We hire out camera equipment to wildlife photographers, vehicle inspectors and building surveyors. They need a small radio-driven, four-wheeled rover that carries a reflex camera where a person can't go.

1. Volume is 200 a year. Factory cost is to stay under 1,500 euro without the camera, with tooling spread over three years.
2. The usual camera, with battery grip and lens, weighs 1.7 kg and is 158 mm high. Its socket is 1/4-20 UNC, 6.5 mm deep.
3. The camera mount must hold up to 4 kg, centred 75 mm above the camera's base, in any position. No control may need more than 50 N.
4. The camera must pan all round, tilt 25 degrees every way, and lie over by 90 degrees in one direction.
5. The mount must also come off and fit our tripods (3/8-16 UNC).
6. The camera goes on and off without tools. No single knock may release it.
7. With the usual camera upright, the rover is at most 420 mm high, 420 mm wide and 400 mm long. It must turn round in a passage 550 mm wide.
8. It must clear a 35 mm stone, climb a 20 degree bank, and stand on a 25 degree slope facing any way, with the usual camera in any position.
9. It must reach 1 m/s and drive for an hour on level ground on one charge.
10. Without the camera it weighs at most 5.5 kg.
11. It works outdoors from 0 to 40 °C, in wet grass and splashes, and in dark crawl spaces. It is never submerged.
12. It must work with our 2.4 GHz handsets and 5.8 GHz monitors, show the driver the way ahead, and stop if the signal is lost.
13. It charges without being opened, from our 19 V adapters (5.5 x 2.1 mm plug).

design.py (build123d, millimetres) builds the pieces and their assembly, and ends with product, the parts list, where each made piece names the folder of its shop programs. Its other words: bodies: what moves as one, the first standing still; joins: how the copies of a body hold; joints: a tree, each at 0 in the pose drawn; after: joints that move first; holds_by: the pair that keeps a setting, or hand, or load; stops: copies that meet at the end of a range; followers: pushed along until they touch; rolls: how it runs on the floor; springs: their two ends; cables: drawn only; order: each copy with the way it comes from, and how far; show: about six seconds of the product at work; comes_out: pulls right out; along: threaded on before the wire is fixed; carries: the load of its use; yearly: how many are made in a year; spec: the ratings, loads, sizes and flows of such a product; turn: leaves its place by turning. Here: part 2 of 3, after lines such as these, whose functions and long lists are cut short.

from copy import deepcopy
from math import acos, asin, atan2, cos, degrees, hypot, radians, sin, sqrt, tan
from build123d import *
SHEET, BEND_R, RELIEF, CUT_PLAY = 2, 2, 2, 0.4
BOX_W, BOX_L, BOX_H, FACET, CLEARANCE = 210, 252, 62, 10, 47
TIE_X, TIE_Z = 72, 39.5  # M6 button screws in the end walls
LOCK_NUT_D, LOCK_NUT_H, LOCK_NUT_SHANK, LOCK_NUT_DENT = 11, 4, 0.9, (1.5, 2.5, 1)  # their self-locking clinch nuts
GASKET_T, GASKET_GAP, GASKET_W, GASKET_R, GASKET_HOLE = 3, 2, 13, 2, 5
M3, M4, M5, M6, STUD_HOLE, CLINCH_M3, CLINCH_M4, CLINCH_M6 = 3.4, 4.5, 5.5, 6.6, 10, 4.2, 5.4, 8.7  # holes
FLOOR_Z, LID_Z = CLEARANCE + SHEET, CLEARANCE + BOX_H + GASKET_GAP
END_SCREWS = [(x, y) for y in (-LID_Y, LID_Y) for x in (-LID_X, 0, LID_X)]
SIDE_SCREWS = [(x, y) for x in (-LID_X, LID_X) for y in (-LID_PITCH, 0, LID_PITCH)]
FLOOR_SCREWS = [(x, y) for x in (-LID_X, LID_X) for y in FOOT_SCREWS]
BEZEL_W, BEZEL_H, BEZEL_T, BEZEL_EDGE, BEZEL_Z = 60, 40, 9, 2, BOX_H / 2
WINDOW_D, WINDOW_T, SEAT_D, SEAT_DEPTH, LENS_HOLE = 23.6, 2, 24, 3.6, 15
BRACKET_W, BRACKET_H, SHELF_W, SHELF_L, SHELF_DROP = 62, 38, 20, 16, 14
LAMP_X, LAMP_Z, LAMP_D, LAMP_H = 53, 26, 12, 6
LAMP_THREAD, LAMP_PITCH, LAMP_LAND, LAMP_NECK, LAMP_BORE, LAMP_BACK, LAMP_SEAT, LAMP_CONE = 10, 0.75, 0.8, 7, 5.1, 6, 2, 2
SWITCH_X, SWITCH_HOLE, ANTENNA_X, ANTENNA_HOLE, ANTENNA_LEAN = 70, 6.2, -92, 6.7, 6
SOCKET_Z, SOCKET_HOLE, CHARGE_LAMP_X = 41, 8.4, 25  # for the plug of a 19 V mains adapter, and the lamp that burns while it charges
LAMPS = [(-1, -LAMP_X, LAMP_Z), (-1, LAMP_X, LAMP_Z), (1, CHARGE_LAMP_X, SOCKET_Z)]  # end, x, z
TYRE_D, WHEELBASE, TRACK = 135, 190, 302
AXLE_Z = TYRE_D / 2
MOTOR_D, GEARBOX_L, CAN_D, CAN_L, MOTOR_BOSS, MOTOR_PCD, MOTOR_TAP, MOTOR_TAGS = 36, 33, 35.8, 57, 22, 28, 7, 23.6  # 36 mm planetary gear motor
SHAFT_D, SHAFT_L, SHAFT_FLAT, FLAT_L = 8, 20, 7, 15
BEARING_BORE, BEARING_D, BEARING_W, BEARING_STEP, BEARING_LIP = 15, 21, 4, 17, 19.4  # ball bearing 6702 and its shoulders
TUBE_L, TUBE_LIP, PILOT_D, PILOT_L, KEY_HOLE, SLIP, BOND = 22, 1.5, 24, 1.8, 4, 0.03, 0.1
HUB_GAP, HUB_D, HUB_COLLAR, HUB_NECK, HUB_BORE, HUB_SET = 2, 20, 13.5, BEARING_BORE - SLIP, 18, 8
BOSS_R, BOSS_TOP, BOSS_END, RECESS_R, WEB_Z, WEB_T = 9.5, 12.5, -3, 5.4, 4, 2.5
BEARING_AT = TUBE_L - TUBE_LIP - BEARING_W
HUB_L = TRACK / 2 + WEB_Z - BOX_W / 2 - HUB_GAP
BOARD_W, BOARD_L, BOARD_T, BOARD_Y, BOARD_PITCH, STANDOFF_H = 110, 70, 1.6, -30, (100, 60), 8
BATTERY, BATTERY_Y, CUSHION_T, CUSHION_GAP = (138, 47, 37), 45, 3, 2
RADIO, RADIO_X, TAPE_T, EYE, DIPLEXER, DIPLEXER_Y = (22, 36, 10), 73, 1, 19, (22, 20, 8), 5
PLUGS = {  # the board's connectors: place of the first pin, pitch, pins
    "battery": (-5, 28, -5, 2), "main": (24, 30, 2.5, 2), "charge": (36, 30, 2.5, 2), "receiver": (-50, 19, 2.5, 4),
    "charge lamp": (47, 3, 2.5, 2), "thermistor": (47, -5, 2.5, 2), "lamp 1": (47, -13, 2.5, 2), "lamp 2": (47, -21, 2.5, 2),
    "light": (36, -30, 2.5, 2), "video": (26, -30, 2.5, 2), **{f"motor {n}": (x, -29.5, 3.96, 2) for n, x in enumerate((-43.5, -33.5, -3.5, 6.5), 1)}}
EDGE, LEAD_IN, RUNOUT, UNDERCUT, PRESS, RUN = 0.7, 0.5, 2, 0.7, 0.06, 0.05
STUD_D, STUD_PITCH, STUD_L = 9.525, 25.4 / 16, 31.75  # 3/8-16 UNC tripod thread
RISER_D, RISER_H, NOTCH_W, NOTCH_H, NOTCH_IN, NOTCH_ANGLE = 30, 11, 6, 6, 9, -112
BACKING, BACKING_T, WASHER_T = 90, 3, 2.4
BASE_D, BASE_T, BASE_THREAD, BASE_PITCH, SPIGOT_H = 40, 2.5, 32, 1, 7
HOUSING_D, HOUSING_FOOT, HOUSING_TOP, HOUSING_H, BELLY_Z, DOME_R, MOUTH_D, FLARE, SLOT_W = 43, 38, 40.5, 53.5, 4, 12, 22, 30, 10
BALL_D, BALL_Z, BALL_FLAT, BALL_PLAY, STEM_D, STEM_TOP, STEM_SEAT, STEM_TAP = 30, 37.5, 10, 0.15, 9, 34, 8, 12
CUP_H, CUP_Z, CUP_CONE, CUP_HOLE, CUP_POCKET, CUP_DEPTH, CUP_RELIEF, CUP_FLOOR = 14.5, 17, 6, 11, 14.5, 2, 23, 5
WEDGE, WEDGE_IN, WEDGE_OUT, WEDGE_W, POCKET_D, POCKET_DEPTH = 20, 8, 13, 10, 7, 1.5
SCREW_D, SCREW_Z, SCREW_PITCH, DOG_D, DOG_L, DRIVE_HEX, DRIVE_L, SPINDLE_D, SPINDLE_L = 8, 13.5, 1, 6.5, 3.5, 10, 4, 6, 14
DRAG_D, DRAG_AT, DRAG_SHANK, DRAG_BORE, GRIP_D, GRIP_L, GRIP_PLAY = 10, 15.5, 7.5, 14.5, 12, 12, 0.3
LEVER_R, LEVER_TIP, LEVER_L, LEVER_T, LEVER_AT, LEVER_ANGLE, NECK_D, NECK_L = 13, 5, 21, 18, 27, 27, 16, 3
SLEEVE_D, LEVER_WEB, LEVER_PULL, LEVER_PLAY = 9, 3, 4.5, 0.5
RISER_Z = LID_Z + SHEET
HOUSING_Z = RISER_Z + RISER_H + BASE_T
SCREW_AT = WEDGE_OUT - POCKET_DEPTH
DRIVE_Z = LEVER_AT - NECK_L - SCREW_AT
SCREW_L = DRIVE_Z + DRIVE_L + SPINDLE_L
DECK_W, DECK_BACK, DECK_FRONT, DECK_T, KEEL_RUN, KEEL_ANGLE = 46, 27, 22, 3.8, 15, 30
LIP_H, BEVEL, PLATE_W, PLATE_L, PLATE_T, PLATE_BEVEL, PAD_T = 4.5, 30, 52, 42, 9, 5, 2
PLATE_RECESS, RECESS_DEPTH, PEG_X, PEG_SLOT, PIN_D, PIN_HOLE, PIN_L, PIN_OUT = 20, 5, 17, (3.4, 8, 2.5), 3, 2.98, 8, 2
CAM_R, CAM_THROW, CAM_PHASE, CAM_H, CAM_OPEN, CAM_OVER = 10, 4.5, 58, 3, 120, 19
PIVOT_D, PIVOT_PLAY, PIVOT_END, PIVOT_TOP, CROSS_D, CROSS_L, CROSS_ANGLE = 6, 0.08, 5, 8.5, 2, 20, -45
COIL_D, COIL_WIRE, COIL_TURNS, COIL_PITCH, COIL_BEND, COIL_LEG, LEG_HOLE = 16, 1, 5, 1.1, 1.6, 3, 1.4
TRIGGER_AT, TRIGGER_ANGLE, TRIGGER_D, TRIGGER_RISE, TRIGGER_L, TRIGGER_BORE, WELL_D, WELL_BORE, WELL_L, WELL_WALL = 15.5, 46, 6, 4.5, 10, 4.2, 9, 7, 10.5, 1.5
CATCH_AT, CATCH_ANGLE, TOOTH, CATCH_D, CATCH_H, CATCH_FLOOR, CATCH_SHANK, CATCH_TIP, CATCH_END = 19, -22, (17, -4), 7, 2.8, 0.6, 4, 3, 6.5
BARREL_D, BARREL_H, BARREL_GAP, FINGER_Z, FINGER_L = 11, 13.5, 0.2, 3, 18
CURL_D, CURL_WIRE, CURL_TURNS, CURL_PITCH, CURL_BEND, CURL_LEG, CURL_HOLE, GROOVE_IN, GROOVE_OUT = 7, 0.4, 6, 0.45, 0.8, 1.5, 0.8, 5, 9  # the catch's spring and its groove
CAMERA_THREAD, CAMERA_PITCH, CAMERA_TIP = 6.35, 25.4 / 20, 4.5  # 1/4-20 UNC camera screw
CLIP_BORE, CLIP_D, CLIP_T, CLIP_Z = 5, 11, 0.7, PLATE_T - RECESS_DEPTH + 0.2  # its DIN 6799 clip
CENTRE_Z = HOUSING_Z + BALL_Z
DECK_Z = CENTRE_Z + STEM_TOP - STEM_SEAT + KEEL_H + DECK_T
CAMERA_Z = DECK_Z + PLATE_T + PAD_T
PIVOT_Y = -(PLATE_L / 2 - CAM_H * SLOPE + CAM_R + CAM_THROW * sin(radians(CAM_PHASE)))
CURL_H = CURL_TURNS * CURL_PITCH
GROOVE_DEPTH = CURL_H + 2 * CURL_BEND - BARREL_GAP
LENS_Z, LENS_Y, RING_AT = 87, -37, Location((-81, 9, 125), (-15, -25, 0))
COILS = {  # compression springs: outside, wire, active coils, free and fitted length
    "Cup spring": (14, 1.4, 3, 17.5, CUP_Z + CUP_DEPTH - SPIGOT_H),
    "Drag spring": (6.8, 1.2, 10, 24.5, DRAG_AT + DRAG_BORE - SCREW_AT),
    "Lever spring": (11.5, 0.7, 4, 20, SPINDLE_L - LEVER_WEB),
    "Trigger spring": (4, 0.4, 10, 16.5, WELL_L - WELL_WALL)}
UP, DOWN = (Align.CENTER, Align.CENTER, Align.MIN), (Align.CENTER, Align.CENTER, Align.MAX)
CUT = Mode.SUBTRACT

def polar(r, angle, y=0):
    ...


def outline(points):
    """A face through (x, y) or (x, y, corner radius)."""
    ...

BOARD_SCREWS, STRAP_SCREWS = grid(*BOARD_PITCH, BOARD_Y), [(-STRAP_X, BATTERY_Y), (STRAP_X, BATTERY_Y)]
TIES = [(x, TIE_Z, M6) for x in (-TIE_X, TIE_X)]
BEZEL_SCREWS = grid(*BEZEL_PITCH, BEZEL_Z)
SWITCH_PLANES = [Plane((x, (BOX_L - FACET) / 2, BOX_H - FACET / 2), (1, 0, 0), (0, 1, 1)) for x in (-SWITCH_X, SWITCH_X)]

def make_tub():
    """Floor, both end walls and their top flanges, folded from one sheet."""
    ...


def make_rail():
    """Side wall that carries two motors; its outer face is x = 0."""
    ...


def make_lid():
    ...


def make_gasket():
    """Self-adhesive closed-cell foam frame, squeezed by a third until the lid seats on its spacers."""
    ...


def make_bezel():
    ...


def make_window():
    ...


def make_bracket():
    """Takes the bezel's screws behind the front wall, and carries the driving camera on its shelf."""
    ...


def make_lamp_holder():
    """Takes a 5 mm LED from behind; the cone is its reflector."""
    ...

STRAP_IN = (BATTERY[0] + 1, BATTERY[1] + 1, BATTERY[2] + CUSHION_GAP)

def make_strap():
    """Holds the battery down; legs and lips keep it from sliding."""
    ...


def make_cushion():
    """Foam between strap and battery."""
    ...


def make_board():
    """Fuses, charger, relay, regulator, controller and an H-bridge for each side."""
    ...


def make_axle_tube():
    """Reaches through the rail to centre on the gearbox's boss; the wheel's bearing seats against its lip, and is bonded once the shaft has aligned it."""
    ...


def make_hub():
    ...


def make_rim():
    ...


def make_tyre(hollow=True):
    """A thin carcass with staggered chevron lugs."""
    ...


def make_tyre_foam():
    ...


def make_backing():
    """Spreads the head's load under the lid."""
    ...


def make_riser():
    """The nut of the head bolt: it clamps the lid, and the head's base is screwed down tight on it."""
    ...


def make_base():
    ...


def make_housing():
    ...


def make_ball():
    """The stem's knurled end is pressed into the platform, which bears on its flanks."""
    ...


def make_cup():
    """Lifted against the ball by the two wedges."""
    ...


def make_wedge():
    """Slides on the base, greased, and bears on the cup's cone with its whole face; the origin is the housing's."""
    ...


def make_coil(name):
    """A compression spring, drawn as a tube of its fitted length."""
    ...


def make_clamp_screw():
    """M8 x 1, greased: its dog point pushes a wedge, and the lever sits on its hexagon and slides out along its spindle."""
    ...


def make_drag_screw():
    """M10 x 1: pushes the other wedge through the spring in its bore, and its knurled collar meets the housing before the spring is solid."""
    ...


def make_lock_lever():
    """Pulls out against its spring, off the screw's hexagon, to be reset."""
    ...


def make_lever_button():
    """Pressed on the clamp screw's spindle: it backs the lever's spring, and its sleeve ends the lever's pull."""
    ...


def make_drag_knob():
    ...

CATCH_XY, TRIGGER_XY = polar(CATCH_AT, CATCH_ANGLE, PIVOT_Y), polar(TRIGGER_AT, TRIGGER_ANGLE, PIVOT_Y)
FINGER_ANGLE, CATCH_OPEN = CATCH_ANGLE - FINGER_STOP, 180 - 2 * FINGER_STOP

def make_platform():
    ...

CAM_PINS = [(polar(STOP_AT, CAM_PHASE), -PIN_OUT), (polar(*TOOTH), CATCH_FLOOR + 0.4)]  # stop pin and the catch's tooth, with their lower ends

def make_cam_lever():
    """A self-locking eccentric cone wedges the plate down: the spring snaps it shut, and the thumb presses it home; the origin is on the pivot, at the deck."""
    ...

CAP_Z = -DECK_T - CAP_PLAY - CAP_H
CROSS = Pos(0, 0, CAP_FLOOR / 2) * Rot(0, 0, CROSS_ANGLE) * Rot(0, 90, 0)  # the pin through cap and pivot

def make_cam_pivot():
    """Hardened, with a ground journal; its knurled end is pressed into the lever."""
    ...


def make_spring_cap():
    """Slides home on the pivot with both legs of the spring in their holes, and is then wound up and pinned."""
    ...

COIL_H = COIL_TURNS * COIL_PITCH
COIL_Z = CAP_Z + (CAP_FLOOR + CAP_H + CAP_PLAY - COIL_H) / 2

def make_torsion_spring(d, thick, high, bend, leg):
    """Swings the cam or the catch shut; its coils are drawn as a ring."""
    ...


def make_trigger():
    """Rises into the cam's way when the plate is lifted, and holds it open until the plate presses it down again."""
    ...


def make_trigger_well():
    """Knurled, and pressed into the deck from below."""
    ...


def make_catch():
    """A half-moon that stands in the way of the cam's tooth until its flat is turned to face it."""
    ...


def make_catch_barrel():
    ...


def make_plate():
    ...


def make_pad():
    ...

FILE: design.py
# ---------------------------------------------------------------- bought parts

def make_cap_screw(d, length, head, high, key, button=False):
    with BuildPart() as screw:
        if button:
            with BuildSketch(Plane.XZ):
                with BuildLine():
                    dome = RadiusArc((0.22 * head, high), (head / 2, 0.15 * high), 0.6 * head)
                    Polyline(dome @ 1, (head / 2, 0), (0, 0), (0, high), dome @ 0)
                make_face()
            revolve()
        else:
            Cylinder(head / 2, high, align=UP)
            chamfer(screw.edges().group_by(Axis.Z)[-1], d / 10)
        Cylinder(d / 2, length, align=DOWN)
        with BuildSketch(Plane.XY.offset(high)):
            RegularPolygon(key / 2, 6, major_radius=False)
        extrude(amount=-0.55 * high, mode=CUT)
    return screw.part


def make_rod(*steps, bore=0):
    """A round part from steps (diameter, from z, to z)."""
    with BuildPart() as rod:
        for d, low, high in steps:
            with Locations((0, 0, low)):
                Cylinder(d / 2, high - low, align=UP)
        if bore:
            Hole(bore / 2)
    return rod.part

def make_hexagon(flats, high, bore=0, shank=()):
    """A nut, or with a shank (diameter, from z, to z) a bolt."""
    with BuildPart() as part:
        with BuildSketch():
            RegularPolygon(flats / 2, 6, major_radius=False)
        extrude(amount=high)
        if shank:
            add(make_rod(shank))
        if bore:
            Hole(bore / 2)
    return part.part


def make_wall_nut():
    """Self-locking clinch nut: three dents in its top pinch the last threads onto the screw, which stands two pitches out of it."""
    with BuildPart() as nut:
        add(make_rod((CLINCH_M6, -LOCK_NUT_SHANK, 0), (LOCK_NUT_D, 0, LOCK_NUT_H), bore=6))
        with Locations((0, 0, LOCK_NUT_H)), PolarLocations(LOCK_NUT_D / 2, 3):
            Box(*LOCK_NUT_DENT, align=DOWN, mode=CUT)
    return nut.part


def make_stem_screw():
    with BuildPart() as screw:
        Cone(2, 4.48, 2.48, align=DOWN)
        Cylinder(2, 12, align=DOWN)
        extrude(make_hexagon(2.5, 1).faces().sort_by(Axis.Z)[0], 1.8, mode=CUT)
    return screw.part


def make_block(w, l, h, r=1):
    with BuildPart() as block:
        Box(w, l, h, align=UP)
        fillet(block.edges().filter_by(Axis.Z), r)
    return block.part


def make_gearbox():
    with BuildPart() as box:
        Cylinder(MOTOR_D / 2, GEARBOX_L, align=DOWN)
        chamfer(box.edges(), 0.4)
        with BuildSketch(Plane.XY.offset(-MOTOR_TAP - 1), Plane.XY.offset(2 - GEARBOX_L)):
            Circle(MOTOR_D / 2)
            Circle(MOTOR_D / 2 - 0.4, mode=CUT)
        extrude(amount=0.5, mode=CUT)  # joints of front cover, ring gear and motor flange
        Cylinder(MOTOR_BOSS / 2, 2.5, align=UP)
        with PolarLocations(MOTOR_PCD / 2, 4, 45):
            Cylinder(1.5, 2 * MOTOR_TAP, mode=CUT)
        Cylinder(SHAFT_D / 2 + 0.1, 2 * MOTOR_TAP, mode=CUT)
    return box.part


def make_motor():
    end = -GEARBOX_L - CAN_L
    with BuildPart() as motor:
        with Locations((0, 0, end)):
            Cylinder(CAN_D / 2, CAN_L, align=UP)
            fillet(motor.edges().group_by(Axis.Z)[0], CAN_D * 0.03)
            Cylinder(CAN_D * 0.16, 2, align=DOWN)  # rear bearing
        with Locations((0, 0, end + CAN_L * 0.45)):
            Cylinder(CAN_D / 2 + 0.08, CAN_L * 0.6)  # flux ring
        with Locations((0, 0, end - 2.5)), GridLocations(MOTOR_TAGS, 0, 2, 1):
            Box(0.5, CAN_D * 0.09, 7)
    return motor.part


def make_motor_shaft():
    with BuildPart() as shaft:
        add(make_rod((SHAFT_D, -MOTOR_TAP, SHAFT_L)))
        chamfer(shaft.edges().group_by(Axis.Z)[-1], 0.4)
        with Locations((SHAFT_FLAT, 0, SHAFT_L)):
            Box(SHAFT_D, SHAFT_D, FLAT_L, align=DOWN, mode=CUT)
    return shaft.part


SWITCH_PIVOT, SWITCH_THROW, SWITCH_TAGS = 6.9, 25, [(-4.7, 0, -13.9), (0, 0, -13.9)]


def make_switch():
    with BuildPart() as switch:
        Box(13.2, 7.9, 9.7, align=DOWN)
        add(make_rod((6, 0, 9)))
        with Locations((0, 0, 4.5)):
            Cylinder(2.2, 5, align=UP, mode=CUT)
        with Locations(*SWITCH_TAGS):
            Box(0.8, 2, 4.2, align=UP)
    return switch.part


def make_switch_lever():
    with BuildPart() as lever:
        Sphere(2.16)
        Cone(1, 1.4, 16, align=UP)
        with Locations((0, 0, 16)):
            Sphere(1.45)
    return lever.part


def make_antenna():
    """Screws onto its socket along z; the whip stands up from the knuckle along y."""
    with BuildPart() as antenna:
        add(make_rod((9, 0, 30)))
        Cylinder(3.175, 5, align=UP, mode=CUT)
        with Locations(Location((0, 0, 30), (ANTENNA_LEAN - 90, 0, 0))):
            Sphere(5)
            add(make_rod((3.6, 0, 85), (5.4, 85, 97)))
    return antenna.part


def make_charge_socket():
    with BuildPart() as socket:
        add(make_rod((10, 0, 2), (8, -8, 0), (6.5, -13, -8)))
        with BuildSketch(Plane.XY.offset(2)):
            Circle(2.85)
            Circle(1, mode=CUT)
        extrude(amount=-9, mode=CUT)
    return socket.part


def make_led():
    with BuildPart() as led:
        add(make_rod((5.8, 0, 1), (5, 1, 8.6)))
        fillet(led.edges().group_by(Axis.Z)[-1], 2.45)
        with GridLocations(2.5, 0, 2, 1):
            Box(0.5, 0.5, 4, align=DOWN)
    return led.part


def make_o_ring(bore, cord):
    with BuildPart() as ring:
        Torus((bore + cord) / 2, cord / 2)
    return ring.part


def make_driving_camera():
    with BuildPart() as eye:
        Box(EYE, EYE, 11, align=DOWN)
        Cylinder(7, 7, align=UP)
    return eye.part


def make_camera_screw():
    with BuildPart() as screw:
        add(make_rod((11, -4, 0), (18, -1.5, 0), (CAMERA_THREAD, 0, PLATE_T - RECESS_DEPTH + PAD_T + CAMERA_TIP)))
        with Locations((2, 0, -2.8)):
            Torus(6.5, 0.9)  # folding ring
        add(make_rod((CLIP_D, CLIP_Z, CLIP_Z + CLIP_T + 0.05), bore=CLIP_BORE), mode=CUT)
    return screw.part


def make_clip():
    with BuildPart() as clip:
        with BuildSketch():
            Circle(CLIP_D / 2)
            Circle(CLIP_BORE / 2, mode=CUT)
            Rectangle(CLIP_D, 0.82 * CLIP_BORE, align=(Align.MIN, Align.CENTER), mode=CUT)
        extrude(amount=CLIP_T)
    return clip.part


def slab(rows, plane=Plane.XY):
    """A smooth body through rounded rectangles (height, x0, x1, y0, y1, corner radius)."""
    with BuildPart() as body:
        for z, x0, x1, y0, y1, r in rows:
            with BuildSketch(plane.offset(z)), Locations(((x0 + x1) / 2, (y0 + y1) / 2)):
                RectangleRounded(x1 - x0, y1 - y0, r)
        loft()
    return body.part


def make_camera_body():
    """Reflex camera with its battery grip; the origin is at its tripod socket."""
    with BuildPart() as grip:
        Cylinder(17, 128, rotation=(0, 90, 0))
        fillet(grip.edges().filter_by(GeomType.CIRCLE), 13)
    with BuildPart() as dial:
        with BuildSketch():
            Circle(11.5)
            with PolarLocations(11.5, 24):
                Rectangle(1, 1.2)
        extrude(amount=2.2, both=True)
    with BuildPart() as camera:
        with Locations((-18, 5, 0)):
            Box(142, 52, 45.5, align=UP)
        fillet(camera.edges().filter_by(Axis.Z) + camera.edges().group_by(Axis.Z)[0], 13)
        add([slab([(45, -87, 50, -19, 29, 12), (80, -89, 54, -19, 32, 12), (108, -90, 55, -19, 32, 12), (122, -87, 52, -17, 30, 13), (131, -77, 44, -11, 24, 13)]),  # body
             slab([(0.5, -82, -56, -34, 5, 11), (6, -89, -50, -42, 10, 16), (18, -91, -48, -45, 10, 18), (34, -91, -50, -45, 10, 18), (44.5, -90, -54, -42, 10, 16)]),  # battery grip
             slab([(44, -88, -59, -39, 10, 13), (80, -90.5, -59, -41, 10, 14), (106, -91, -56, -45, 10, 15), (120, -88, -53, -41, 10, 15), (132, -79, -54, -22, 8, 10)]),  # hand grip
             Pos(-12, -25, 17.5) * grip.part,
             slab([(24, -60, 46, -35, 0, 12), (44, -60, 42, -26, 0, 10)]),
             slab([(46.5, -31, 29, -32, 0, 5), (90, -36, 36, -33, 0, 5), (129, -31, 31, -29, 0, 5)]),  # mirror box
             slab([(-33, -18, 18, 120, 146, 7), (-12, -29, 29, 116, 155, 13), (12, -32, 32, 116, 158, 15), (32, -26, 26, 123, 154, 10), (49, -17, 17, 135, 148, 3)], Plane.XZ)])  # prism
        button, release = make_rod((11, 15, 30), (8, 30, 33)), make_rod((19, -4, 4.5), (10, 4.5, 6))
        add([Plane.XZ * Pos(0, LENS_Z) * make_rod((69, 0, -LENS_Y)), Plane.XZ * Pos(-43, 96) * button, Plane.XZ * Pos(-43, 75) * button,
             Location((-73, -30, 124), (35, -15, 0)) * release, Location((-88.5, -25, 23), (0, -90, 0)) * release,
             Pos(-70, -34, 114) * dial.part, Location((-73, -35.5, 22), (0, 90, 0)) * dial.part])
        with Locations((0, -30, 38)):  # the battery grip's clamping wheel, in its slot
            Box(34, 12, 5, mode=CUT)
        with Locations((0, 0, 38)):
            Cylinder(28, 3)
        with BuildSketch(Plane.YZ.offset(-88)):  # seams of the card door and the battery door
            door = outline([(3, 52), (20, 52), (20, 68), (9, 68), (9, 103), (20, 103), (20, 114), (3, 114)])
            add(door)
            add(offset(door, -0.8, kind=Kind.INTERSECTION, mode=Mode.PRIVATE), mode=CUT)
            with Locations((2, 23)):
                Rectangle(0.8, 42)
        extrude(amount=-5, mode=CUT)
        add(RING_AT * make_strap_ring(), mode=CUT)
        Cylinder(CAMERA_THREAD / 2, CAMERA_TIP + 2, align=UP, mode=CUT)
    return camera.part


def make_camera_lens():
    """Zoom lens with its hood, from the mount along z."""
    with BuildPart() as lens:
        with BuildSketch(Plane.XZ):
            add(outline([(0, 0), (32, 0), (33, 11), (34, 12), (34, 50), (32, 53), (28, 53), (28, 62), (32, 62), (37, 74, 15), (38.5, 96), (37.2, 96),
                         (35.5, 75), (27, 73), (27, 77), (25, 77), (23, 72), (0, 72)]))
        revolve()
        with Locations((0, 0, 29)), PolarLocations(34, 48):
            Box(1.2, 1.3, 33, mode=CUT)
        with BuildSketch(Plane.XZ), Locations((34, 29)), GridLocations(0, 6.6, 1, 4):
            Rectangle(1.6, 0.7)
        revolve(mode=CUT)
    return lens.part


def make_camera_glass():
    with BuildPart() as glass:
        with BuildSketch(Plane.XZ):
            with BuildLine():
                face = RadiusArc((0, 4), (22, 0.5), 80)
                Polyline(face @ 1, (22, 0), (0, 0), face @ 0)
            make_face()
        revolve()
    return glass.part


def make_strap_ring():
    with BuildPart() as ring:
        with BuildSketch(Plane.YZ):
            add(outline([(-3, 0), (3, 0), (3, 7), (9, 7, 1), (9, 13, 1), (-9, 13, 1), (-9, 7, 1), (-3, 7)]))
            with Locations((0, 10)):
                SlotOverall(13, 2.5, mode=CUT)
        extrude(amount=1.5, both=True)
    return ring.part


# ---------------------------------------------------------------- places

FLIP, TUB_AT, DECK = Rot(180, 0, 0), Pos(0, 0, CLEARANCE), Pos(0, 0, DECK_Z)
CORNERS = [(-1, -1), (-1, 1), (1, -1), (1, 1)]  # (side, end) of wheels 1 to 4
WHEELS = [Location(Plane((s * TRACK / 2, e * WHEELBASE / 2, AXLE_Z), (0, 0, 1), (s, 0, 0))) for s, e in CORNERS]
MOTORS = [w * Pos(0, 0, (BOX_W - TRACK) / 2 - SHEET) for w in WHEELS]
HUBS = [w * Pos(0, 0, WEB_Z - HUB_L) for w in WHEELS]

SWITCHES = [TUB_AT * Location(p) * Pos(0, 0, -SHEET) for p in SWITCH_PLANES]
BAT = Pos(0, 0, SWITCH_PIVOT) * Rot(0, SWITCH_THROW / 2, 0)
LOCK, DRAG = (Location(Plane((0, 0, HOUSING_Z + SCREW_Z), (0, 0, 1), (s, 0, 0))) * Rot(0, 0, a) for s, a in ((-1, -LEVER_ANGLE), (1, 0)))
CAM, CATCH, TRIGGER = DECK * Pos(0, PIVOT_Y), DECK * Pos(*CATCH_XY), DECK * Pos(*TRIGGER_XY)
BARREL = CATCH * Pos(0, 0, -DECK_T - BARREL_GAP - BARREL_H) * Rot(0, 0, FINGER_ANGLE)

COIL_AT = {"Cup spring": Pos(0, 0, HOUSING_Z + SPIGOT_H), "Drag spring": DRAG * Pos(0, 0, SCREW_AT),
           "Lever spring": LOCK * Pos(0, 0, LEVER_AT - NECK_L + DRIVE_L + LEVER_WEB), "Trigger spring": TRIGGER * Pos(0, 0, -WELL_L)}
CURL = BARREL * Pos(0, 0, BARREL_H - GROOVE_DEPTH + CURL_BEND)
LENS = Pos(0, LENS_Y, CAMERA_Z + LENS_Z) * Rot(90, 0, 0)
BOARD_Z = CLEARANCE + STANDOFF_H


def wall(end, x, z, out=0):
    """A place on the outside of the front (-1) or rear (1) wall, with z pointing outward and y up."""
    return Location(Plane((x, end * (BOX_L / 2 + out), CLEARANCE + z), (-end, 0, 0), (0, end, 0)))


if __name__ == "__main__":
    rail, gearbox, motor, shaft = make_rail(), make_gearbox(), make_motor(), make_motor_shaft()
    inner_ring, outer_ring = make_rod((17.6, 0, BEARING_W), bore=BEARING_BORE), make_rod((BEARING_D, 0, BEARING_W), bore=17.7)
    tube, hub, rim, tyre, foam = make_axle_tube(), make_hub(), make_rim(), make_tyre(), make_tyre_foam()
    m3x6, m3x8, m6x10 = make_cap_screw(3, 6, 5.7, 1.65, 2, True), make_cap_screw(3, 8, 5.7, 1.65, 2, True), make_cap_screw(6, 10, 10.5, 3.3, 4, True)
    m3x30, m4x16, m5x12 = make_cap_screw(3, 30, 5.5, 3, 2.5), make_cap_screw(4, 16, 7, 4, 3), make_cap_screw(5, 12, 8.5, 5, 4)
    clinch3, clinch4 = (make_rod((hole, -0.9, 0), (body, 0, high), bore=d) for d, hole, body, high in ((3, CLINCH_M3, 6.3, 1.5), (4, CLINCH_M4, 7.9, 2)))
    wall_nut = make_wall_nut()
    standoff, set_screw, washer = make_rod((CLINCH_M3, 0, STANDOFF_H), bore=3), make_rod((5, -6, 0)), make_rod((10, 0, 1), bore=5.3)
    lamp_nut, small_nut = make_hexagon(13, 2, 10), make_hexagon(8, 2, 6)
    holder, led, switch, bat, wedge = make_lamp_holder(), make_led(), make_switch(), make_switch_lever(), make_wedge()
    antenna_socket = make_hexagon(8, 2, shank=(6.35, 0, 13)) + make_rod((3, -4, 0))
    spacer, pin, radio, tape = make_rod((CLINCH_M3, 0, SHEET + GASKET_GAP), bore=3), make_rod((PIN_D, 0, PIN_L)), make_block(*RADIO), make_block(*RADIO[:2], TAPE_T)
    assembly = Compound(children=[
        TUB_AT * make_tub(),  # Tub-1
        *[TUB_AT * Rot(0, 0, a) * Pos(BOX_W / 2, 0) * rail for a in (180, 0)],  # Rail
        *[Pos(*p, FLOOR_Z + SHEET) * clinch3 for p in FLOOR_SCREWS],  # Clinch nut
        *[Pos(*p, CLEARANCE) * FLIP * clinch3 for p in STRAP_SCREWS],  # Clinch nut
        *[Pos(*p, CLEARANCE) * FLIP * m3x6 for p in FLOOR_SCREWS],  # Floor screw
        *[Pos(*p, FLOOR_Z + SHEET) * m3x6 for p in STRAP_SCREWS],  # Floor screw
        *[wall(e, x, z) * m6x10 for x, z, _ in TIES for e in (-1, 1)],  # Wall screw
        *[wall(e, x, z, -2 * SHEET) * FLIP * wall_nut for x, z, _ in TIES for e in (-1, 1)],  # Wall nut
        Pos(0, 0, LID_Z - GASKET_GAP) * make_gasket(),  # Gasket-1
        *[Pos(*p, LID_Z - GASKET_GAP - SHEET) * spacer for p in END_SCREWS + SIDE_SCREWS],  # Lid spacer
        Pos(0, 0, LID_Z) * make_lid(),  # Lid-1
        *[Pos(*p, RISER_Z) * m3x8 for p in END_SCREWS + SIDE_SCREWS],  # Lid screw
        wall(-1, 0, BEZEL_Z) * make_bezel(),  # Bezel-1
        wall(-1, 0, BEZEL_Z, SEAT_DEPTH - WINDOW_T) * make_window(),  # Window-1
        wall(-1, 0, BEZEL_Z, (SEAT_DEPTH - WINDOW_T) / 2) * make_o_ring(19, 2),  # O-ring-1
        *[wall(-1, x, z, BEZEL_T) * m4x16 for x, z in BEZEL_SCREWS],  # Bezel screw
        Pos(0, SHEET - BOX_L / 2, CLEARANCE + BEZEL_Z) * make_bracket(),  # Bracket-1
        *[wall(-1, x, z, -2 * SHEET) * FLIP * clinch4 for x, z in BEZEL_SCREWS],  # Bracket nut
        Pos(0, 13 - BOX_L / 2, CLEARANCE + BEZEL_Z - SHELF_DROP) * make_block(EYE, 10, SHELF_DROP - EYE / 2),  # Camera tape-1
        wall(-1, 0, BEZEL_Z, -7) * make_driving_camera(),  # Driving camera-1
        *[wall(*p) * holder for p in LAMPS],  # Lamp holder
        *[wall(*p, -SHEET) * FLIP * lamp_nut for p in LAMPS],  # Lamp nut
        *[wall(*p, -LAMP_SEAT - 1) * led for p in LAMPS],  # LED
        *[s * switch for s in SWITCHES],  # Switch
        *[s * BAT * bat for s in SWITCHES],  # Switch lever
        *[s * Pos(0, 0, SHEET) * small_nut for s in SWITCHES],  # Switch nut
        wall(1, ANTENNA_X, TIE_Z, -3 * SHEET) * antenna_socket,  # Antenna socket-1
        wall(1, ANTENNA_X, TIE_Z) * make_hexagon(8, 2, 6.35),  # Antenna nut-1
        wall(1, ANTENNA_X, TIE_Z, 2) * make_antenna(),  # Antenna-1
        wall(1, 0, SOCKET_Z) * make_charge_socket(),  # Charge socket-1
        wall(1, 0, SOCKET_Z, -SHEET) * FLIP * make_hexagon(13, 4, 8),  # Socket nut-1
        *[Pos(*p, CLEARANCE) * standoff for p in BOARD_SCREWS],  # Standoff
        Pos(0, BOARD_Y, BOARD_Z) * make_board(),  # Control board-1
        *[Pos(*p, BOARD_Z + BOARD_T) * m3x6 for p in BOARD_SCREWS],  # Board screw
        Pos(0, BATTERY_Y, FLOOR_Z) * make_block(*BATTERY, 3),  # Battery-1
        Pos(0, BATTERY_Y, FLOOR_Z + STRAP_IN[2] - CUSHION_T) * make_cushion(),  # Cushion-1
        Pos(0, BATTERY_Y, FLOOR_Z) * make_strap(),  # Strap-1
        *[Pos(x, BOARD_Y, FLOOR_Z) * tape for x in (-RADIO_X, RADIO_X)],  # Radio tape
        Pos(-RADIO_X, BOARD_Y, FLOOR_Z + TAPE_T) * radio,  # Receiver-1
        Pos(RADIO_X, BOARD_Y, FLOOR_Z + TAPE_T) * radio,  # Video transmitter-1
        Pos(-RADIO_X, DIPLEXER_Y, FLOOR_Z) * make_block(*DIPLEXER),  # Diplexer-1
        *[m * gearbox for m in MOTORS],  # Gearbox
        *[m * motor for m in MOTORS],  # Motor
        *[m * shaft for m in MOTORS],  # Motor shaft
        *[m * Pos(0, 0, SHEET) * tube for m in MOTORS],  # Axle tube
        *[m * Pos(*polar(MOTOR_PCD / 2, 45 + 90 * k), SHEET + TUBE_L) * m3x30 for m in MOTORS for k in range(4)],  # Motor screw
        *[m * Pos(0, 0, SHEET + BEARING_AT) * inner_ring for m in MOTORS],  # Bearing inner ring
        *[m * Pos(0, 0, SHEET + BEARING_AT) * outer_ring for m in MOTORS],  # Bearing outer ring
        *[h * hub for h in HUBS],  # Hub
        *[h * Pos(SHAFT_FLAT - SHAFT_D / 2 + 6, 0, HUB_SET) * Rot(0, 90, 0) * set_screw for h in HUBS],  # Set screw
        *[w * rim for w in WHEELS],  # Rim
        *[Pos(w.position) * Rot(0, 90, 0) * tyre for w in WHEELS],  # Tyre
        *[w * foam for w in WHEELS],  # Tyre foam
        *[w * Pos(0, 0, WEB_Z + WEB_T) * washer for w in WHEELS],  # Wheel washer
        *[w * Pos(0, 0, WEB_Z + WEB_T + 1) * m5x12 for w in WHEELS],  # Wheel screw
        Pos(0, 0, LID_Z - BACKING_T) * make_backing(),  # Backing plate-1
        Pos(0, 0, LID_Z - BACKING_T - WASHER_T) * make_rod((17.3, 0, WASHER_T), bore=9.8),  # Lock washer-1
        Pos(0, 0, LID_Z - BACKING_T - WASHER_T) * FLIP * make_hexagon(14.3, 6, shank=(STUD_D, -STUD_L, 0)),  # Head bolt-1
        Pos(0, 0, RISER_Z) * Rot(0, 0, NOTCH_ANGLE) * make_riser(),  # Riser-1
        Pos(0, 0, HOUSING_Z) * make_base(),  # Base-1
        Pos(0, 0, HOUSING_Z) * make_housing(),  # Housing-1
        Pos(0, 0, CENTRE_Z) * make_ball(),  # Ball-1
        Pos(0, 0, HOUSING_Z + CUP_Z) * make_cup(),  # Cup-1
        COIL_AT["Cup spring"] * make_coil("Cup spring"),  # Cup spring-1
        *[Pos(0, 0, HOUSING_Z) * Rot(0, 0, a) * wedge for a in (180, 0)],  # Wedge
        LOCK * Pos(0, 0, SCREW_AT) * make_clamp_screw(),  # Clamp screw-1
        LOCK * Pos(0, 0, LEVER_AT) * make_lock_lever(),  # Lock lever-1
        COIL_AT["Lever spring"] * make_coil("Lever spring"),  # Lever spring-1
        LOCK * Pos(0, 0, SCREW_AT + SCREW_L) * make_lever_button(),  # Lever button-1
        COIL_AT["Drag spring"] * make_coil("Drag spring"),  # Drag spring-1
        DRAG * Pos(0, 0, DRAG_AT) * make_drag_screw(),  # Drag screw-1
        DRAG * Pos(0, 0, LEVER_AT) * make_drag_knob(),  # Drag knob-1
        DECK * make_platform(),  # Platform-1
        DECK * Pos(0, 0, -0.22) * make_stem_screw(),  # Stem screw-1
        CAM * make_cam_lever(),  # Cam lever-1
        *[CAM * Pos(*place, z) * pin for place, z in CAM_PINS],  # Pin
        DECK * Pos(PEG_X, 0, PIN_OUT - PIN_L) * pin,  # Pin-3
        CAM * make_cam_pivot(),  # Cam pivot-1
        CAM * Pos(0, 0, CAP_Z) * make_spring_cap(),  # Spring cap-1
        CAM * Pos(0, 0, CAP_Z) * CROSS * Pos(0, 0, -CROSS_L / 2) * make_rod((CROSS_D, 0, CROSS_L), bore=1.2),  # Cap pin-1
        CAM * Pos(0, 0, COIL_Z) * make_torsion_spring(COIL_D, COIL_WIRE, COIL_H, COIL_BEND, COIL_LEG),  # Cam spring-1
        TRIGGER * make_trigger(),  # Trigger-1
        COIL_AT["Trigger spring"] * make_coil("Trigger spring"),  # Trigger spring-1
        TRIGGER * Pos(0, 0, -WELL_WALL) * make_trigger_well(),  # Trigger well-1
        CATCH * Rot(0, 0, CATCH_ANGLE + CATCH_OPEN - 90) * make_catch(),  # Catch-1
        CURL * make_torsion_spring(CURL_D, CURL_WIRE, CURL_H, CURL_BEND, CURL_LEG),  # Catch spring-1
        BARREL * make_catch_barrel(),  # Catch barrel-1
        BARREL * Pos(-FINGER_L / 2, 0, FINGER_Z) * Rot(0, 90, 0) * make_rod((PIN_D, 0, FINGER_L)),  # Catch finger-1
        DECK * make_plate(),  # Plate-1
        DECK * Pos(0, 0, PLATE_T) * make_pad(),  # Pad-1
        DECK * Pos(0, 0, RECESS_DEPTH) * make_camera_screw(),  # Camera screw-1
        DECK * Pos(0, 0, RECESS_DEPTH + CLIP_Z) * make_clip(),  # Screw clip-1
        Pos(0, 0, CAMERA_Z) * make_camera_body(),  # Camera body-1
        LENS * make_camera_lens(),  # Camera lens-1
        LENS * Pos(0, 0, 72) * make_camera_glass(),  # Camera glass-1
        Pos(0, 0, CAMERA_Z) * RING_AT * make_strap_ring(),  # Strap ring-1
    ])

# ---------------------------------------------------------------- product

def made(folder, material, finish, **more):
    return {"folder": folder, "material": material, "finish": finish, **more}


def unit(name, material, finish, grams, *threads, **more):
    return {"bought": name, "material": material, "finish": finish, "grams": grams, "threads": list(threads), **more}


def thread(male, d, pitch, z0, z1, x=0, y=0):
    return {"male": male, "d": d, "pitch": pitch, "from": [x, y, z0], "to": [x, y, z1]}


def copies(name, first, last):
    return [f"{name}-{k}" for k in range(first, last + 1)]


def at(place, *point):
    return list((place * Pos(*point)).position)


def way(place, *direction):
    return list((place * Pos(*direction)).position - place.position)


def put(names, *path):
    """A step of assembly: the moves that take the copies from their place outward."""
    return {"put": [names] if isinstance(names, str) else names, "path": [list(move) for move in path]}


def coil(name, first, second):
    """A compression spring between two bodies."""
    return {"copy": f"{name}-1", "from": [first, at(COIL_AT[name], 0, 0, 0)], "to": [second, at(COIL_AT[name], 0, 0, COILS[name][-1])]}


def wire(d, colour, *points):
    """A lead through (point, direction) pairs inside the box."""
    return {"d": d, "finish": f"{colour} plastic", "through": [["frame", list(p), list(v)] for p, v in points]}

def plug(name, pin):
    x, y, pitch, _ = PLUGS[name]
    return (x + pin * pitch, BOARD_Y + y, BOARD_Z + BOARD_T), (0, 0, -1)

def harness():
    top, leads = LID_Z - 12, []
    for k, colour in enumerate(("red", "black")):
        s = 2 * k - 1
        for n, (m, (side, end)) in enumerate(zip(MOTORS, CORNERS), 1):
            tag = at(m, -s * MOTOR_TAGS / 2, 0, -GEARBOX_L - CAN_L - 5)
            route = [((side * (4 + 2 * k), end * 78, tag[2] + 8), (0, -end, 0.5))] + [((side * (8 + 3 * k), 50, top - 4), (0, -1, 0))] * (end > 0)
            leads.append(wire(1.8, colour, (tag, (0, -end, 0.3)), *route, plug(f"motor {n}", k)))
        for n, (place, name, side) in enumerate(zip(SWITCHES, ("main", "light"), (-1, 1)), 1):
            leads.append(wire(1.3, colour, (at(place, *SWITCH_TAGS[k]), (0, -1, 0)), ((side * 30 + 25 + 2 * s, 50, top - 3), (0, -1, 0)), plug(name, k)))
            lamp = at(wall(-1, side * LAMP_X, LAMP_Z, -LAMP_SEAT - 1), 1.25 * s, 0, -3.6)
            leads.append(wire(1, colour, (lamp, (0, 1, 0)), ((lamp[0], lamp[1] + 5, lamp[2] + 7), (0, 0.2, 1)), ((lamp[0], -WHEELBASE / 2 - 5, top), (0, 1, 0)), plug(f"lamp {n}", k)))
            radio = ((side * RADIO_X + 2 * s, BOARD_Y + 10, FLOOR_Z + TAPE_T + RADIO[2]), (0, 0, 1))
            leads.append(wire(1.2, colour, radio, plug("video" if side > 0 else "receiver", k)))
        leads.append(wire(1.2, "white", ((-RADIO_X + 6 + 2 * k, BOARD_Y + 10, FLOOR_Z + TAPE_T + RADIO[2]), (0, 0, 1)), plug("receiver", 2 + k)))
        leads.append(wire(3, colour, ((58 + 3 * s, BATTERY_Y - BATTERY[1] / 2, FLOOR_Z + 18), (0, -1, 0.5)), ((25, 10 - 2 * s, top - 10), (-1, 0, 0)), plug("battery", k)))
        leads.append(wire(1.5, colour, (at(wall(1, 0, SOCKET_Z), 2 * s, 0, -13), (0, -1, 0.2)), ((34 + 2 * s, 50, top), (0, -1, 0)), plug("charge", k)))
        leads.append(wire(1, colour, (at(wall(*LAMPS[2], -LAMP_SEAT - 1), 1.25 * s, 0, -3.6), (0, -1, 0.3)), ((45 + 2 * s, 50, top), (0, -1, 0)), plug("charge lamp", k)))
        leads.append(wire(1, "white", ((65 + s, BATTERY_Y - BATTERY[1] / 2, FLOOR_Z + 10), (0, -1, 0.5)), ((58 + s, -15, FLOOR_Z + 28), (0, -1, 0)), plug("thermistor", k)))
        leads.append(wire(1.8, "black", ((4 * s - RADIO_X, DIPLEXER_Y - 6, FLOOR_Z + DIPLEXER[2]), (0, 0, 1)), *[((0, -12, top), (1, 0, 0))] * k,
                          ((s * RADIO_X, BOARD_Y + 16, FLOOR_Z + TAPE_T + RADIO[2]), (0, 0, -1))))
    leads.append(wire(1.8, "black", (at(wall(1, ANTENNA_X, TIE_Z, -3 * SHEET), 0, 0, -4), (0, -1, 0.3)), ((-85, 60, top), (0, -1, 0)),
                      ((-RADIO_X, DIPLEXER_Y + 6, FLOOR_Z + DIPLEXER[2]), (0, 0, -1))))
    for k, colour in enumerate(("red", "black", "yellow")):
        leads.append(wire(1, colour, (at(wall(-1, 0, BEZEL_Z, -7), 2 * k - 2, EYE / 2, -9), (0, 0.3, 1)), ((35 + 2 * k, -80, top), (1, 1, 0)),
                          ((RADIO_X + 2 * k - 2, BOARD_Y - 14, FLOOR_Z + TAPE_T + RADIO[2]), (0, 0, -1))))
    return leads


SHEET_ALLOY, BAR_ALLOY, BLACK = "aluminium 5052-H32", "aluminium 6061-T6", "#18181a anodised aluminium"
MOTOR, TOGGLE = "planetary gear motor 36 mm, 12 V, 200 rpm, 0.9 N m at 2 A", "toggle switch M6, long bat, on-off, SPST, 3 A 250 V"
BEARING = "sealed stainless ball bearing 6702-2RS, 15 x 21 x 4"
REFLEX = "digital reflex camera with battery grip, zoom lens and hood"
WHEEL_NAMES = ["front right", "rear right", "front left", "rear left"]
LOCK_FREE = 120
UNSCREWED = 7 * 360
WEDGE_RUN = sqrt((BALL_D + BALL_PLAY) ** 2 - WEDGE_W ** 2) / 2 - WEDGE_OUT
WALL_AT = HOUSING_D / 2 - (SCREW_Z - GRIP_D / 2 - BELLY_Z) * (HOUSING_D - HOUSING_TOP) / 2 / (HOUSING_H - BELLY_Z)
DRAG_MOST = (WALL_AT - DRAG_AT - DRAG_SHANK) / SCREW_PITCH * 360  # the collar meets the housing
TILT = int(degrees(asin(MOUTH_D / BALL_D) - asin((STEM_D + PRESS) / BALL_D)))
LIFT = (0, -sin(radians(BEVEL)), cos(radians(BEVEL)))

product = {
    "name": "Radio-controlled camera rover",
    "yearly": 200,
    "pieces": {
        "Tub": made("tub", SHEET_ALLOY, "#3a3034 anodised aluminium"),
        "Rail": made("rail", SHEET_ALLOY, BLACK),
        "Lid": made("lid", SHEET_ALLOY, "aluminium"),
        "Gasket": made("gasket", "foam", "black foam"),
        "Bezel": made("bezel", BAR_ALLOY, "aluminium"),
        "Window": made("window", "PC", "clear"),
        "Bracket": made("bracket", SHEET_ALLOY, "aluminium"),
        "Lamp holder": made("lamp_holder", "brass C360", "chrome", threads=[thread(True, LAMP_THREAD, LAMP_PITCH, -RUNOUT, -LAMP_NECK)]),
        "Strap": made("strap", SHEET_ALLOY, "aluminium"),
        "Cushion": made("cushion", "foam", "black foam"),
        "Control board": made("board", "FR4", "green"),
        "Axle tube": made("axle_tube", BAR_ALLOY, BLACK),
        "Hub": made("hub", BAR_ALLOY, "aluminium"),
        "Rim": made("rim", "ABS", "chrome"),
        "Tyre": made("tyre", "rubber NR", "black rubber"),
        "Tyre foam": made("tyre_foam", "foam", "grey foam"),
        "Backing plate": made("backing", SHEET_ALLOY, "aluminium"),
        "Riser": made("riser", BAR_ALLOY, BLACK),
        "Base": made("base", BAR_ALLOY, BLACK, threads=[thread(True, BASE_THREAD, BASE_PITCH, RUNOUT, SPIGOT_H), thread(False, STUD_D, STUD_PITCH, -BASE_T, SPIGOT_H)]),
        "Housing": made("housing", BAR_ALLOY, BLACK, threads=[thread(False, BASE_THREAD, BASE_PITCH, 0, SPIGOT_H), *[
            {"male": False, "d": d, "pitch": SCREW_PITCH, "from": [s * BALL_D / 2, 0, SCREW_Z], "to": [s * HOUSING_D / 2, 0, SCREW_Z]} for s, d in ((-1, SCREW_D), (1, DRAG_D))]]),
        "Ball": made("ball", "aluminium 7075-T6", BLACK),
        "Cup": made("cup", "brass C360", "brass"),
        "Wedge": made("wedge", "aluminium 7075-T6", BLACK),
        **{name: made(name.lower().replace(" ", "_"), "stainless steel 304", "steel") for name in COILS},
        "Clamp screw": made("clamp_screw", "stainless steel 303", "steel", threads=[thread(True, SCREW_D, SCREW_PITCH, DOG_L, DRIVE_Z - RUNOUT)]),
        "Drag screw": made("drag_screw", "stainless steel 303", "steel", threads=[thread(True, DRAG_D, SCREW_PITCH, 0, DRAG_SHANK - RUNOUT)]),
        "Lever button": made("lever_button", BAR_ALLOY, BLACK),
        "Lock lever": made("lock_lever", "PA12", "black plastic"),
        "Drag knob": made("drag_knob", "PA12", "black plastic"),
        "Platform": made("platform", BAR_ALLOY, BLACK),
        "Cam lever": made("cam_lever", BAR_ALLOY, "#3c3c38 anodised aluminium"),
        "Cam pivot": made("cam_pivot", "stainless steel 420", "steel"),
        "Spring cap": made("spring_cap", BAR_ALLOY, BLACK),
        "Cam spring": made("cam_spring", "stainless spring steel 301", "steel"),
        "Catch spring": made("catch_spring", "stainless spring steel 301", "steel"),
        "Trigger": made("trigger", "brass C360", "brass"),
        "Trigger well": made("trigger_well", BAR_ALLOY, BLACK),
        "Catch": made("catch", "brass C360", "brass"),
        "Catch barrel": made("catch_barrel", BAR_ALLOY, BLACK),
        "Plate": made("plate", BAR_ALLOY, "#3c3c38 anodised aluminium"),
        "Pad": made("pad", "rubber NR", "black rubber"),
        **{name: {"bought": size, "finish": "stainless steel"} for name, size in {
            "Clinch nut": "CLINCH M3", "Bracket nut": "CLINCH M4", "Standoff": "STANDOFF M3x8", "Floor screw": "ISO7380 M3x6",
            "Board screw": "ISO7380 M3x6", "Lid screw": "ISO7380 M3x8", "Motor screw": "ISO4762 M3x30", "Wall screw": "ISO7380 M6x10",
            "Bezel screw": "ISO4762 M4x16", "Socket nut": "ISO4035 M8x1", "Set screw": "ISO4026 M5x6",
            "Stem screw": "ISO10642 M4x12", "Pin": "ISO2338 3x8", "Catch finger": "ISO2338 3x18", "Lid spacer": "STANDOFF M3x4",
            "Screw clip": "DIN6799 5"}.items()},
        "Wall nut": unit("self-locking clinch nut M6, all-metal prevailing-torque lock nut", "steel", "zinc steel", 2.3, thread(False, 6, 1, -LOCK_NUT_SHANK, LOCK_NUT_H)),
        "Wheel screw": {"bought": "ISO4762 M5x12", "finish": "blackened steel"},
        "Wheel washer": {"bought": "ISO7089 M5", "finish": "blackened steel"},
        "O-ring": {"bought": "ORING 19x2"},
        "Cap pin": unit("slotted spring pin ISO 8752 2 x 20, stainless", "stainless spring steel 301", "stainless steel", 0.3),
        "LED": {"bought": "LED 5", "finish": "clear"},
        "Charge socket": {"bought": "JACK 5.5x2.1"},
        "Lamp nut": unit("panel nut M10x0.75", "brass", "nickel", 1.2, thread(False, LAMP_THREAD, LAMP_PITCH, 0, 2)),
        "Switch": unit(TOGGLE, "brass", "nickel", 3.4, thread(True, 6, 0.75, 0, 9)),
        "Switch lever": unit(TOGGLE, "brass", "chrome", 1),
        "Switch nut": unit("panel nut M6x0.75", "brass", "nickel", 0.5, thread(False, 6, 0.75, 0, 2)),
        "Antenna socket": unit("SMA bulkhead socket with coaxial tail", "brass", "brass", 4, thread(True, 6.35, 25.4 / 36, 2, 13)),
        "Antenna nut": unit("SMA nut 1/4-36", "brass", "brass", 0.5, thread(False, 6.35, 25.4 / 36, 0, 2)),
        "Antenna": unit("dual-band whip antenna 2.4 and 5.8 GHz, SMA, hinged", "TPU", "black plastic", 10, thread(False, 6.35, 25.4 / 36, 0, 5)),
        "Diplexer": unit("antenna diplexer 2.4 and 5.8 GHz, self-adhesive, with coaxial tails", "aluminium", "aluminium", 6),
        "Driving camera": unit("video camera module 19 mm, 5 V 0.5 W", "ABS", "black plastic", 8),
        "Camera tape": unit("double-sided foam pad 19 x 10 x 4.5", "foam", "black foam", 0.2),
        "Radio tape": unit("double-sided foam pad 22 x 36 x 1", "foam", "black foam", 0.2),
        "Receiver": unit("radio receiver 2.4 GHz, 4 channels, with failsafe, 5 V 0.2 W", "ABS", "black plastic", 9),
        "Video transmitter": unit("video transmitter 5.8 GHz 25 mW, 12 V 1.2 W, with 5 V camera output", "aluminium", "aluminium", 12),
        "Battery": unit("hard-case lithium polymer battery 11.1 V 5000 mAh with protection, balancer and thermistor", "ABS", "blue plastic", 420),
        "Gearbox": unit(MOTOR, "steel and zinc", "steel", 151.8, *[thread(False, 3, 0.5, 0, -MOTOR_TAP, *polar(MOTOR_PCD / 2, 45 + 90 * k)) for k in range(4)]),
        "Motor": unit(MOTOR, "zinc steel", "grey zinc steel", 215),
        "Motor shaft": unit(MOTOR, "steel C45", "steel", 11),
        "Bearing inner ring": unit(BEARING, "stainless steel 420", "steel", 1.4),
        "Bearing outer ring": unit(BEARING, "stainless steel 420", "steel", 2),
        "Head bolt": unit("hexagon screw 3/8-16 UNC x 1 1/4", "stainless steel 304", "stainless steel", 23, thread(True, STUD_D, STUD_PITCH, 0, -STUD_L)),
        "Lock washer": unit("spring lock washer 3/8", "stainless steel 304", "stainless steel", 2.5),
        "Camera screw": unit("camera screw 1/4-20 UNC with folding ring and clip groove", "stainless steel 304", "stainless steel", 7,
                             thread(True, CAMERA_THREAD, CAMERA_PITCH, CLIP_Z + 1, PLATE_T - RECESS_DEPTH + PAD_T + CAMERA_TIP)),
        "Camera body": unit(REFLEX, "magnesium", "#1c1c1c plastic", 1350, thread(False, CAMERA_THREAD, CAMERA_PITCH, 0, CAMERA_TIP + 2), prop=True),
        "Camera lens": unit(REFLEX, "PC", "black plastic", 280, prop=True),
        "Camera glass": unit(REFLEX, "glass", "clear", 30, prop=True),
        "Strap ring": unit(REFLEX, "stainless steel 304", "chrome", 2, prop=True),
    },
    "bodies": {
        "frame": ["Tub-1"],
        **{name: [f"{piece}-{n}" for piece in ("Motor shaft", "Hub", "Set screw", "Bearing inner ring", "Rim", "Tyre", "Tyre foam", "Wheel washer", "Wheel screw")]
           for n, name in enumerate(WHEEL_NAMES, 1)},
        "main switch": ["Switch lever-1"],
        "light switch": ["Switch lever-2"],
        "lock": ["Clamp screw-1", "Lever button-1"],
        "lever": ["Lock lever-1"],
        "lock wedge": ["Wedge-1"],
        "drag wedge": ["Wedge-2"],
        "drag": ["Drag screw-1", "Drag knob-1"],
        "ball": ["Ball-1", "Platform-1", "Stem screw-1", "Pin-3", "Trigger well-1"],
        "trigger": ["Trigger-1"],
        "cam": ["Cam lever-1", "Pin-1", "Pin-2", "Cam pivot-1", "Spring cap-1", "Cap pin-1"],
        "catch": ["Catch-1", "Catch barrel-1", "Catch finger-1"],
        "plate": ["Plate-1", "Pad-1"],
        "camera screw": ["Camera screw-1", "Screw clip-1"],
        "camera": ["Camera body-1", "Camera lens-1", "Camera glass-1", "Strap ring-1"],
    },
    # The box keeps off splashes only: its corner seams and bend reliefs stay open, to drain it and to vent the battery
    "joins": [
        *[[nut, sheet, "press"] for nut, sheet in zip(copies("Clinch nut", 1, 8), ["Rail-1"] * 3 + ["Rail-2"] * 3 + ["Tub-1"] * 2)],
        *[[spacer, sheet, "press"] for spacer, sheet in zip(copies("Lid spacer", 1, 12), ["Tub-1"] * 6 + ["Rail-1"] * 3 + ["Rail-2"] * 3)],
        *[[f"{a}-{n}", b, "press"] for n in range(1, 5) for a, b in (("Bracket nut", "Bracket-1"), ("Standoff", "Tub-1"))],
        *[[f"Wall nut-{n}", f"Rail-{(n + 1) // 2}", "press"] for n in range(1, 5)],
        *[[f"{a}-{n}", f"{b}-{n}", "glue"] for n in range(1, 5) for a, b in (("Tyre", "Rim"), ("Bearing inner ring", "Hub"), ("Bearing outer ring", "Axle tube"))],
        *[[f"{a}-1", f"{b}-1", "glue"] for a, b in (("Camera tape", "Bracket"), ("Camera tape", "Driving camera"), ("Cushion", "Strap"), ("Pad", "Plate"), ("Gasket", "Tub"),
                                                    ("Radio tape", "Tub"), ("Radio tape", "Receiver"), ("Diplexer", "Tub"), ("Drag screw", "Drag knob"))],
        *[[f"LED-{n}", f"Lamp holder-{n}", "glue"] for n in (1, 2, 3)],
        ["Radio tape-2", "Tub-1", "glue"], ["Radio tape-2", "Video transmitter-1", "glue"], ["Screw clip-1", "Camera screw-1", "clamp"],
        *[[a, b, "press"] for a, b in (("Pin-1", "Cam lever-1"), ("Pin-2", "Cam lever-1"), ("Pin-3", "Platform-1"), ("Ball-1", "Platform-1"),
                                       ("Trigger well-1", "Platform-1"), ("Clamp screw-1", "Lever button-1"), ("Cap pin-1", "Spring cap-1"),
                                       ("Cam pivot-1", "Cam lever-1"), ("Cap pin-1", "Cam pivot-1"), ("Catch-1", "Catch barrel-1"), ("Catch finger-1", "Catch barrel-1"))],
    ],
    "joints": [
        *[{"name": name, "type": "hinge", "on": "frame", "moves": name, "at": at(m, 0, 0, 0), "axis": [1, 0, 0]} for name, m in zip(WHEEL_NAMES, MOTORS)],
        *[{"name": name, "type": "hinge", "on": "frame", "moves": name, "at": at(s, 0, 0, SWITCH_PIVOT), "axis": way(s, 0, 1, 0), "range": [-SWITCH_THROW, 0]}
          for name, s in zip(("main switch", "light switch"), SWITCHES)],
        *[{"name": name, "type": "screw", "on": "frame", "moves": name, "at": at(s, 0, 0, BALL_D / 2), "axis": way(s, 0, 0, 1), "pitch": SCREW_PITCH,
           "range": [tight, UNSCREWED], "comes_out": True} for name, s, tight in (("lock", LOCK, 0), ("drag", DRAG, DRAG_MOST))],
        *[{"name": f"{name} wedge", "type": "slide", "on": "frame", "moves": f"{name} wedge", "at": at(s, 0, 0, WEDGE_OUT), "axis": way(s, 0, 0, 1),
           "range": [0, WEDGE_RUN], "after": {name: 2 * 360}} for name, s in (("lock", LOCK), ("drag", DRAG))],
        {"name": "lever", "type": "turn-slide", "on": "lock", "moves": "lever", "at": at(LOCK, 0, 0, LEVER_AT), "axis": way(LOCK, 0, 0, 1),
         "range": {"slide": [0, LEVER_PULL], "turn": [0, 360]}, "after": {"lever.slide": LEVER_PULL}},
        {"name": "ball", "type": "ball", "on": "frame", "moves": "ball", "at": [0, 0, CENTRE_Z], "axis": [0, 0, 1],
         "range": {"tilt": [-TILT, TILT], "lean": [-90, TILT], "turn": [-180, 180]}, "holds_by": ["Cup-1", "Ball-1"],
         "after": {"lock": LOCK_FREE, "ball.turn": 180}},  # only the full drop into the slot needs the lens panned away from the box first
        {"name": "catch", "type": "hinge", "on": "ball", "moves": "catch", "at": at(CATCH, 0, 0, 0), "axis": [0, 0, -1],
         "range": [0, CATCH_OPEN]},
        # 0 is the cam's place on a plate of nominal size; it runs up to CAM_OVER further to take up tolerances and wear
        {"name": "cam", "type": "hinge", "on": "ball", "moves": "cam", "at": at(CAM, 0, 0, 0), "axis": [0, 0, -1], "range": [0, CAM_OPEN], "after": {"catch": CATCH_OPEN}},
        {"name": "plate", "type": "slide", "on": "ball", "moves": "plate", "at": [0, 0, DECK_Z], "axis": LIFT, "range": [0, 30], "comes_out": True,
         "holds_by": "hand", "after": {"catch": CATCH_OPEN, "cam": CAM_OPEN}},  # latched, cam and lip hold it; with the cam open, the hand lifts it off
        {"name": "trigger", "type": "slide", "on": "ball", "moves": "trigger", "at": at(TRIGGER, 0, 0, 0), "axis": [0, 0, 1], "range": [0, TRIGGER_RISE]},
        {"name": "camera screw", "type": "hinge", "on": "plate", "moves": "camera screw", "at": [0, 0, CAMERA_Z], "axis": [0, 0, 1], "holds_by": ["Pad-1", "Camera body-1"]},
        {"name": "camera", "type": "screw", "on": "camera screw", "moves": "camera", "at": [0, 0, CAMERA_Z], "axis": [0, 0, 1], "pitch": CAMERA_PITCH,
         "range": [0, 4 * 360], "comes_out": True},
    ],
    "followers": [{"joint": "trigger", "between": ["Trigger-1", "Plate-1"], "toward": 1}],
    "stops": [{"joint": "cam", "at": 0, "between": ["Cam lever-1", "Plate-1"]}, {"joint": "cam", "at": CAM_OPEN, "between": ["Pin-1", "Platform-1"]},
              *[{"joint": "catch", "at": end, "between": ["Catch finger-1", "Spring cap-1"]} for end in (0, CATCH_OPEN)],
              {"joint": "trigger", "at": TRIGGER_RISE, "between": ["Trigger-1", "Platform-1"]},
              {"joint": "lock", "at": 0, "between": ["Clamp screw-1", "Wedge-1"]}, {"joint": "drag", "at": DRAG_MOST, "between": ["Drag screw-1", "Housing-1"]},
              *[{"joint": f"{name} wedge", "at": end, "between": [f"Wedge-{n}", other]}
                for n, name in ((1, "lock"), (2, "drag")) for end, other in ((0, "Cup-1"), (WEDGE_RUN, "Housing-1"))],
              {"joint": "lever.slide", "at": 0, "between": ["Lock lever-1", "Clamp screw-1"]}, {"joint": "lever.slide", "at": LEVER_PULL, "between": ["Lock lever-1", "Lever button-1"]}],
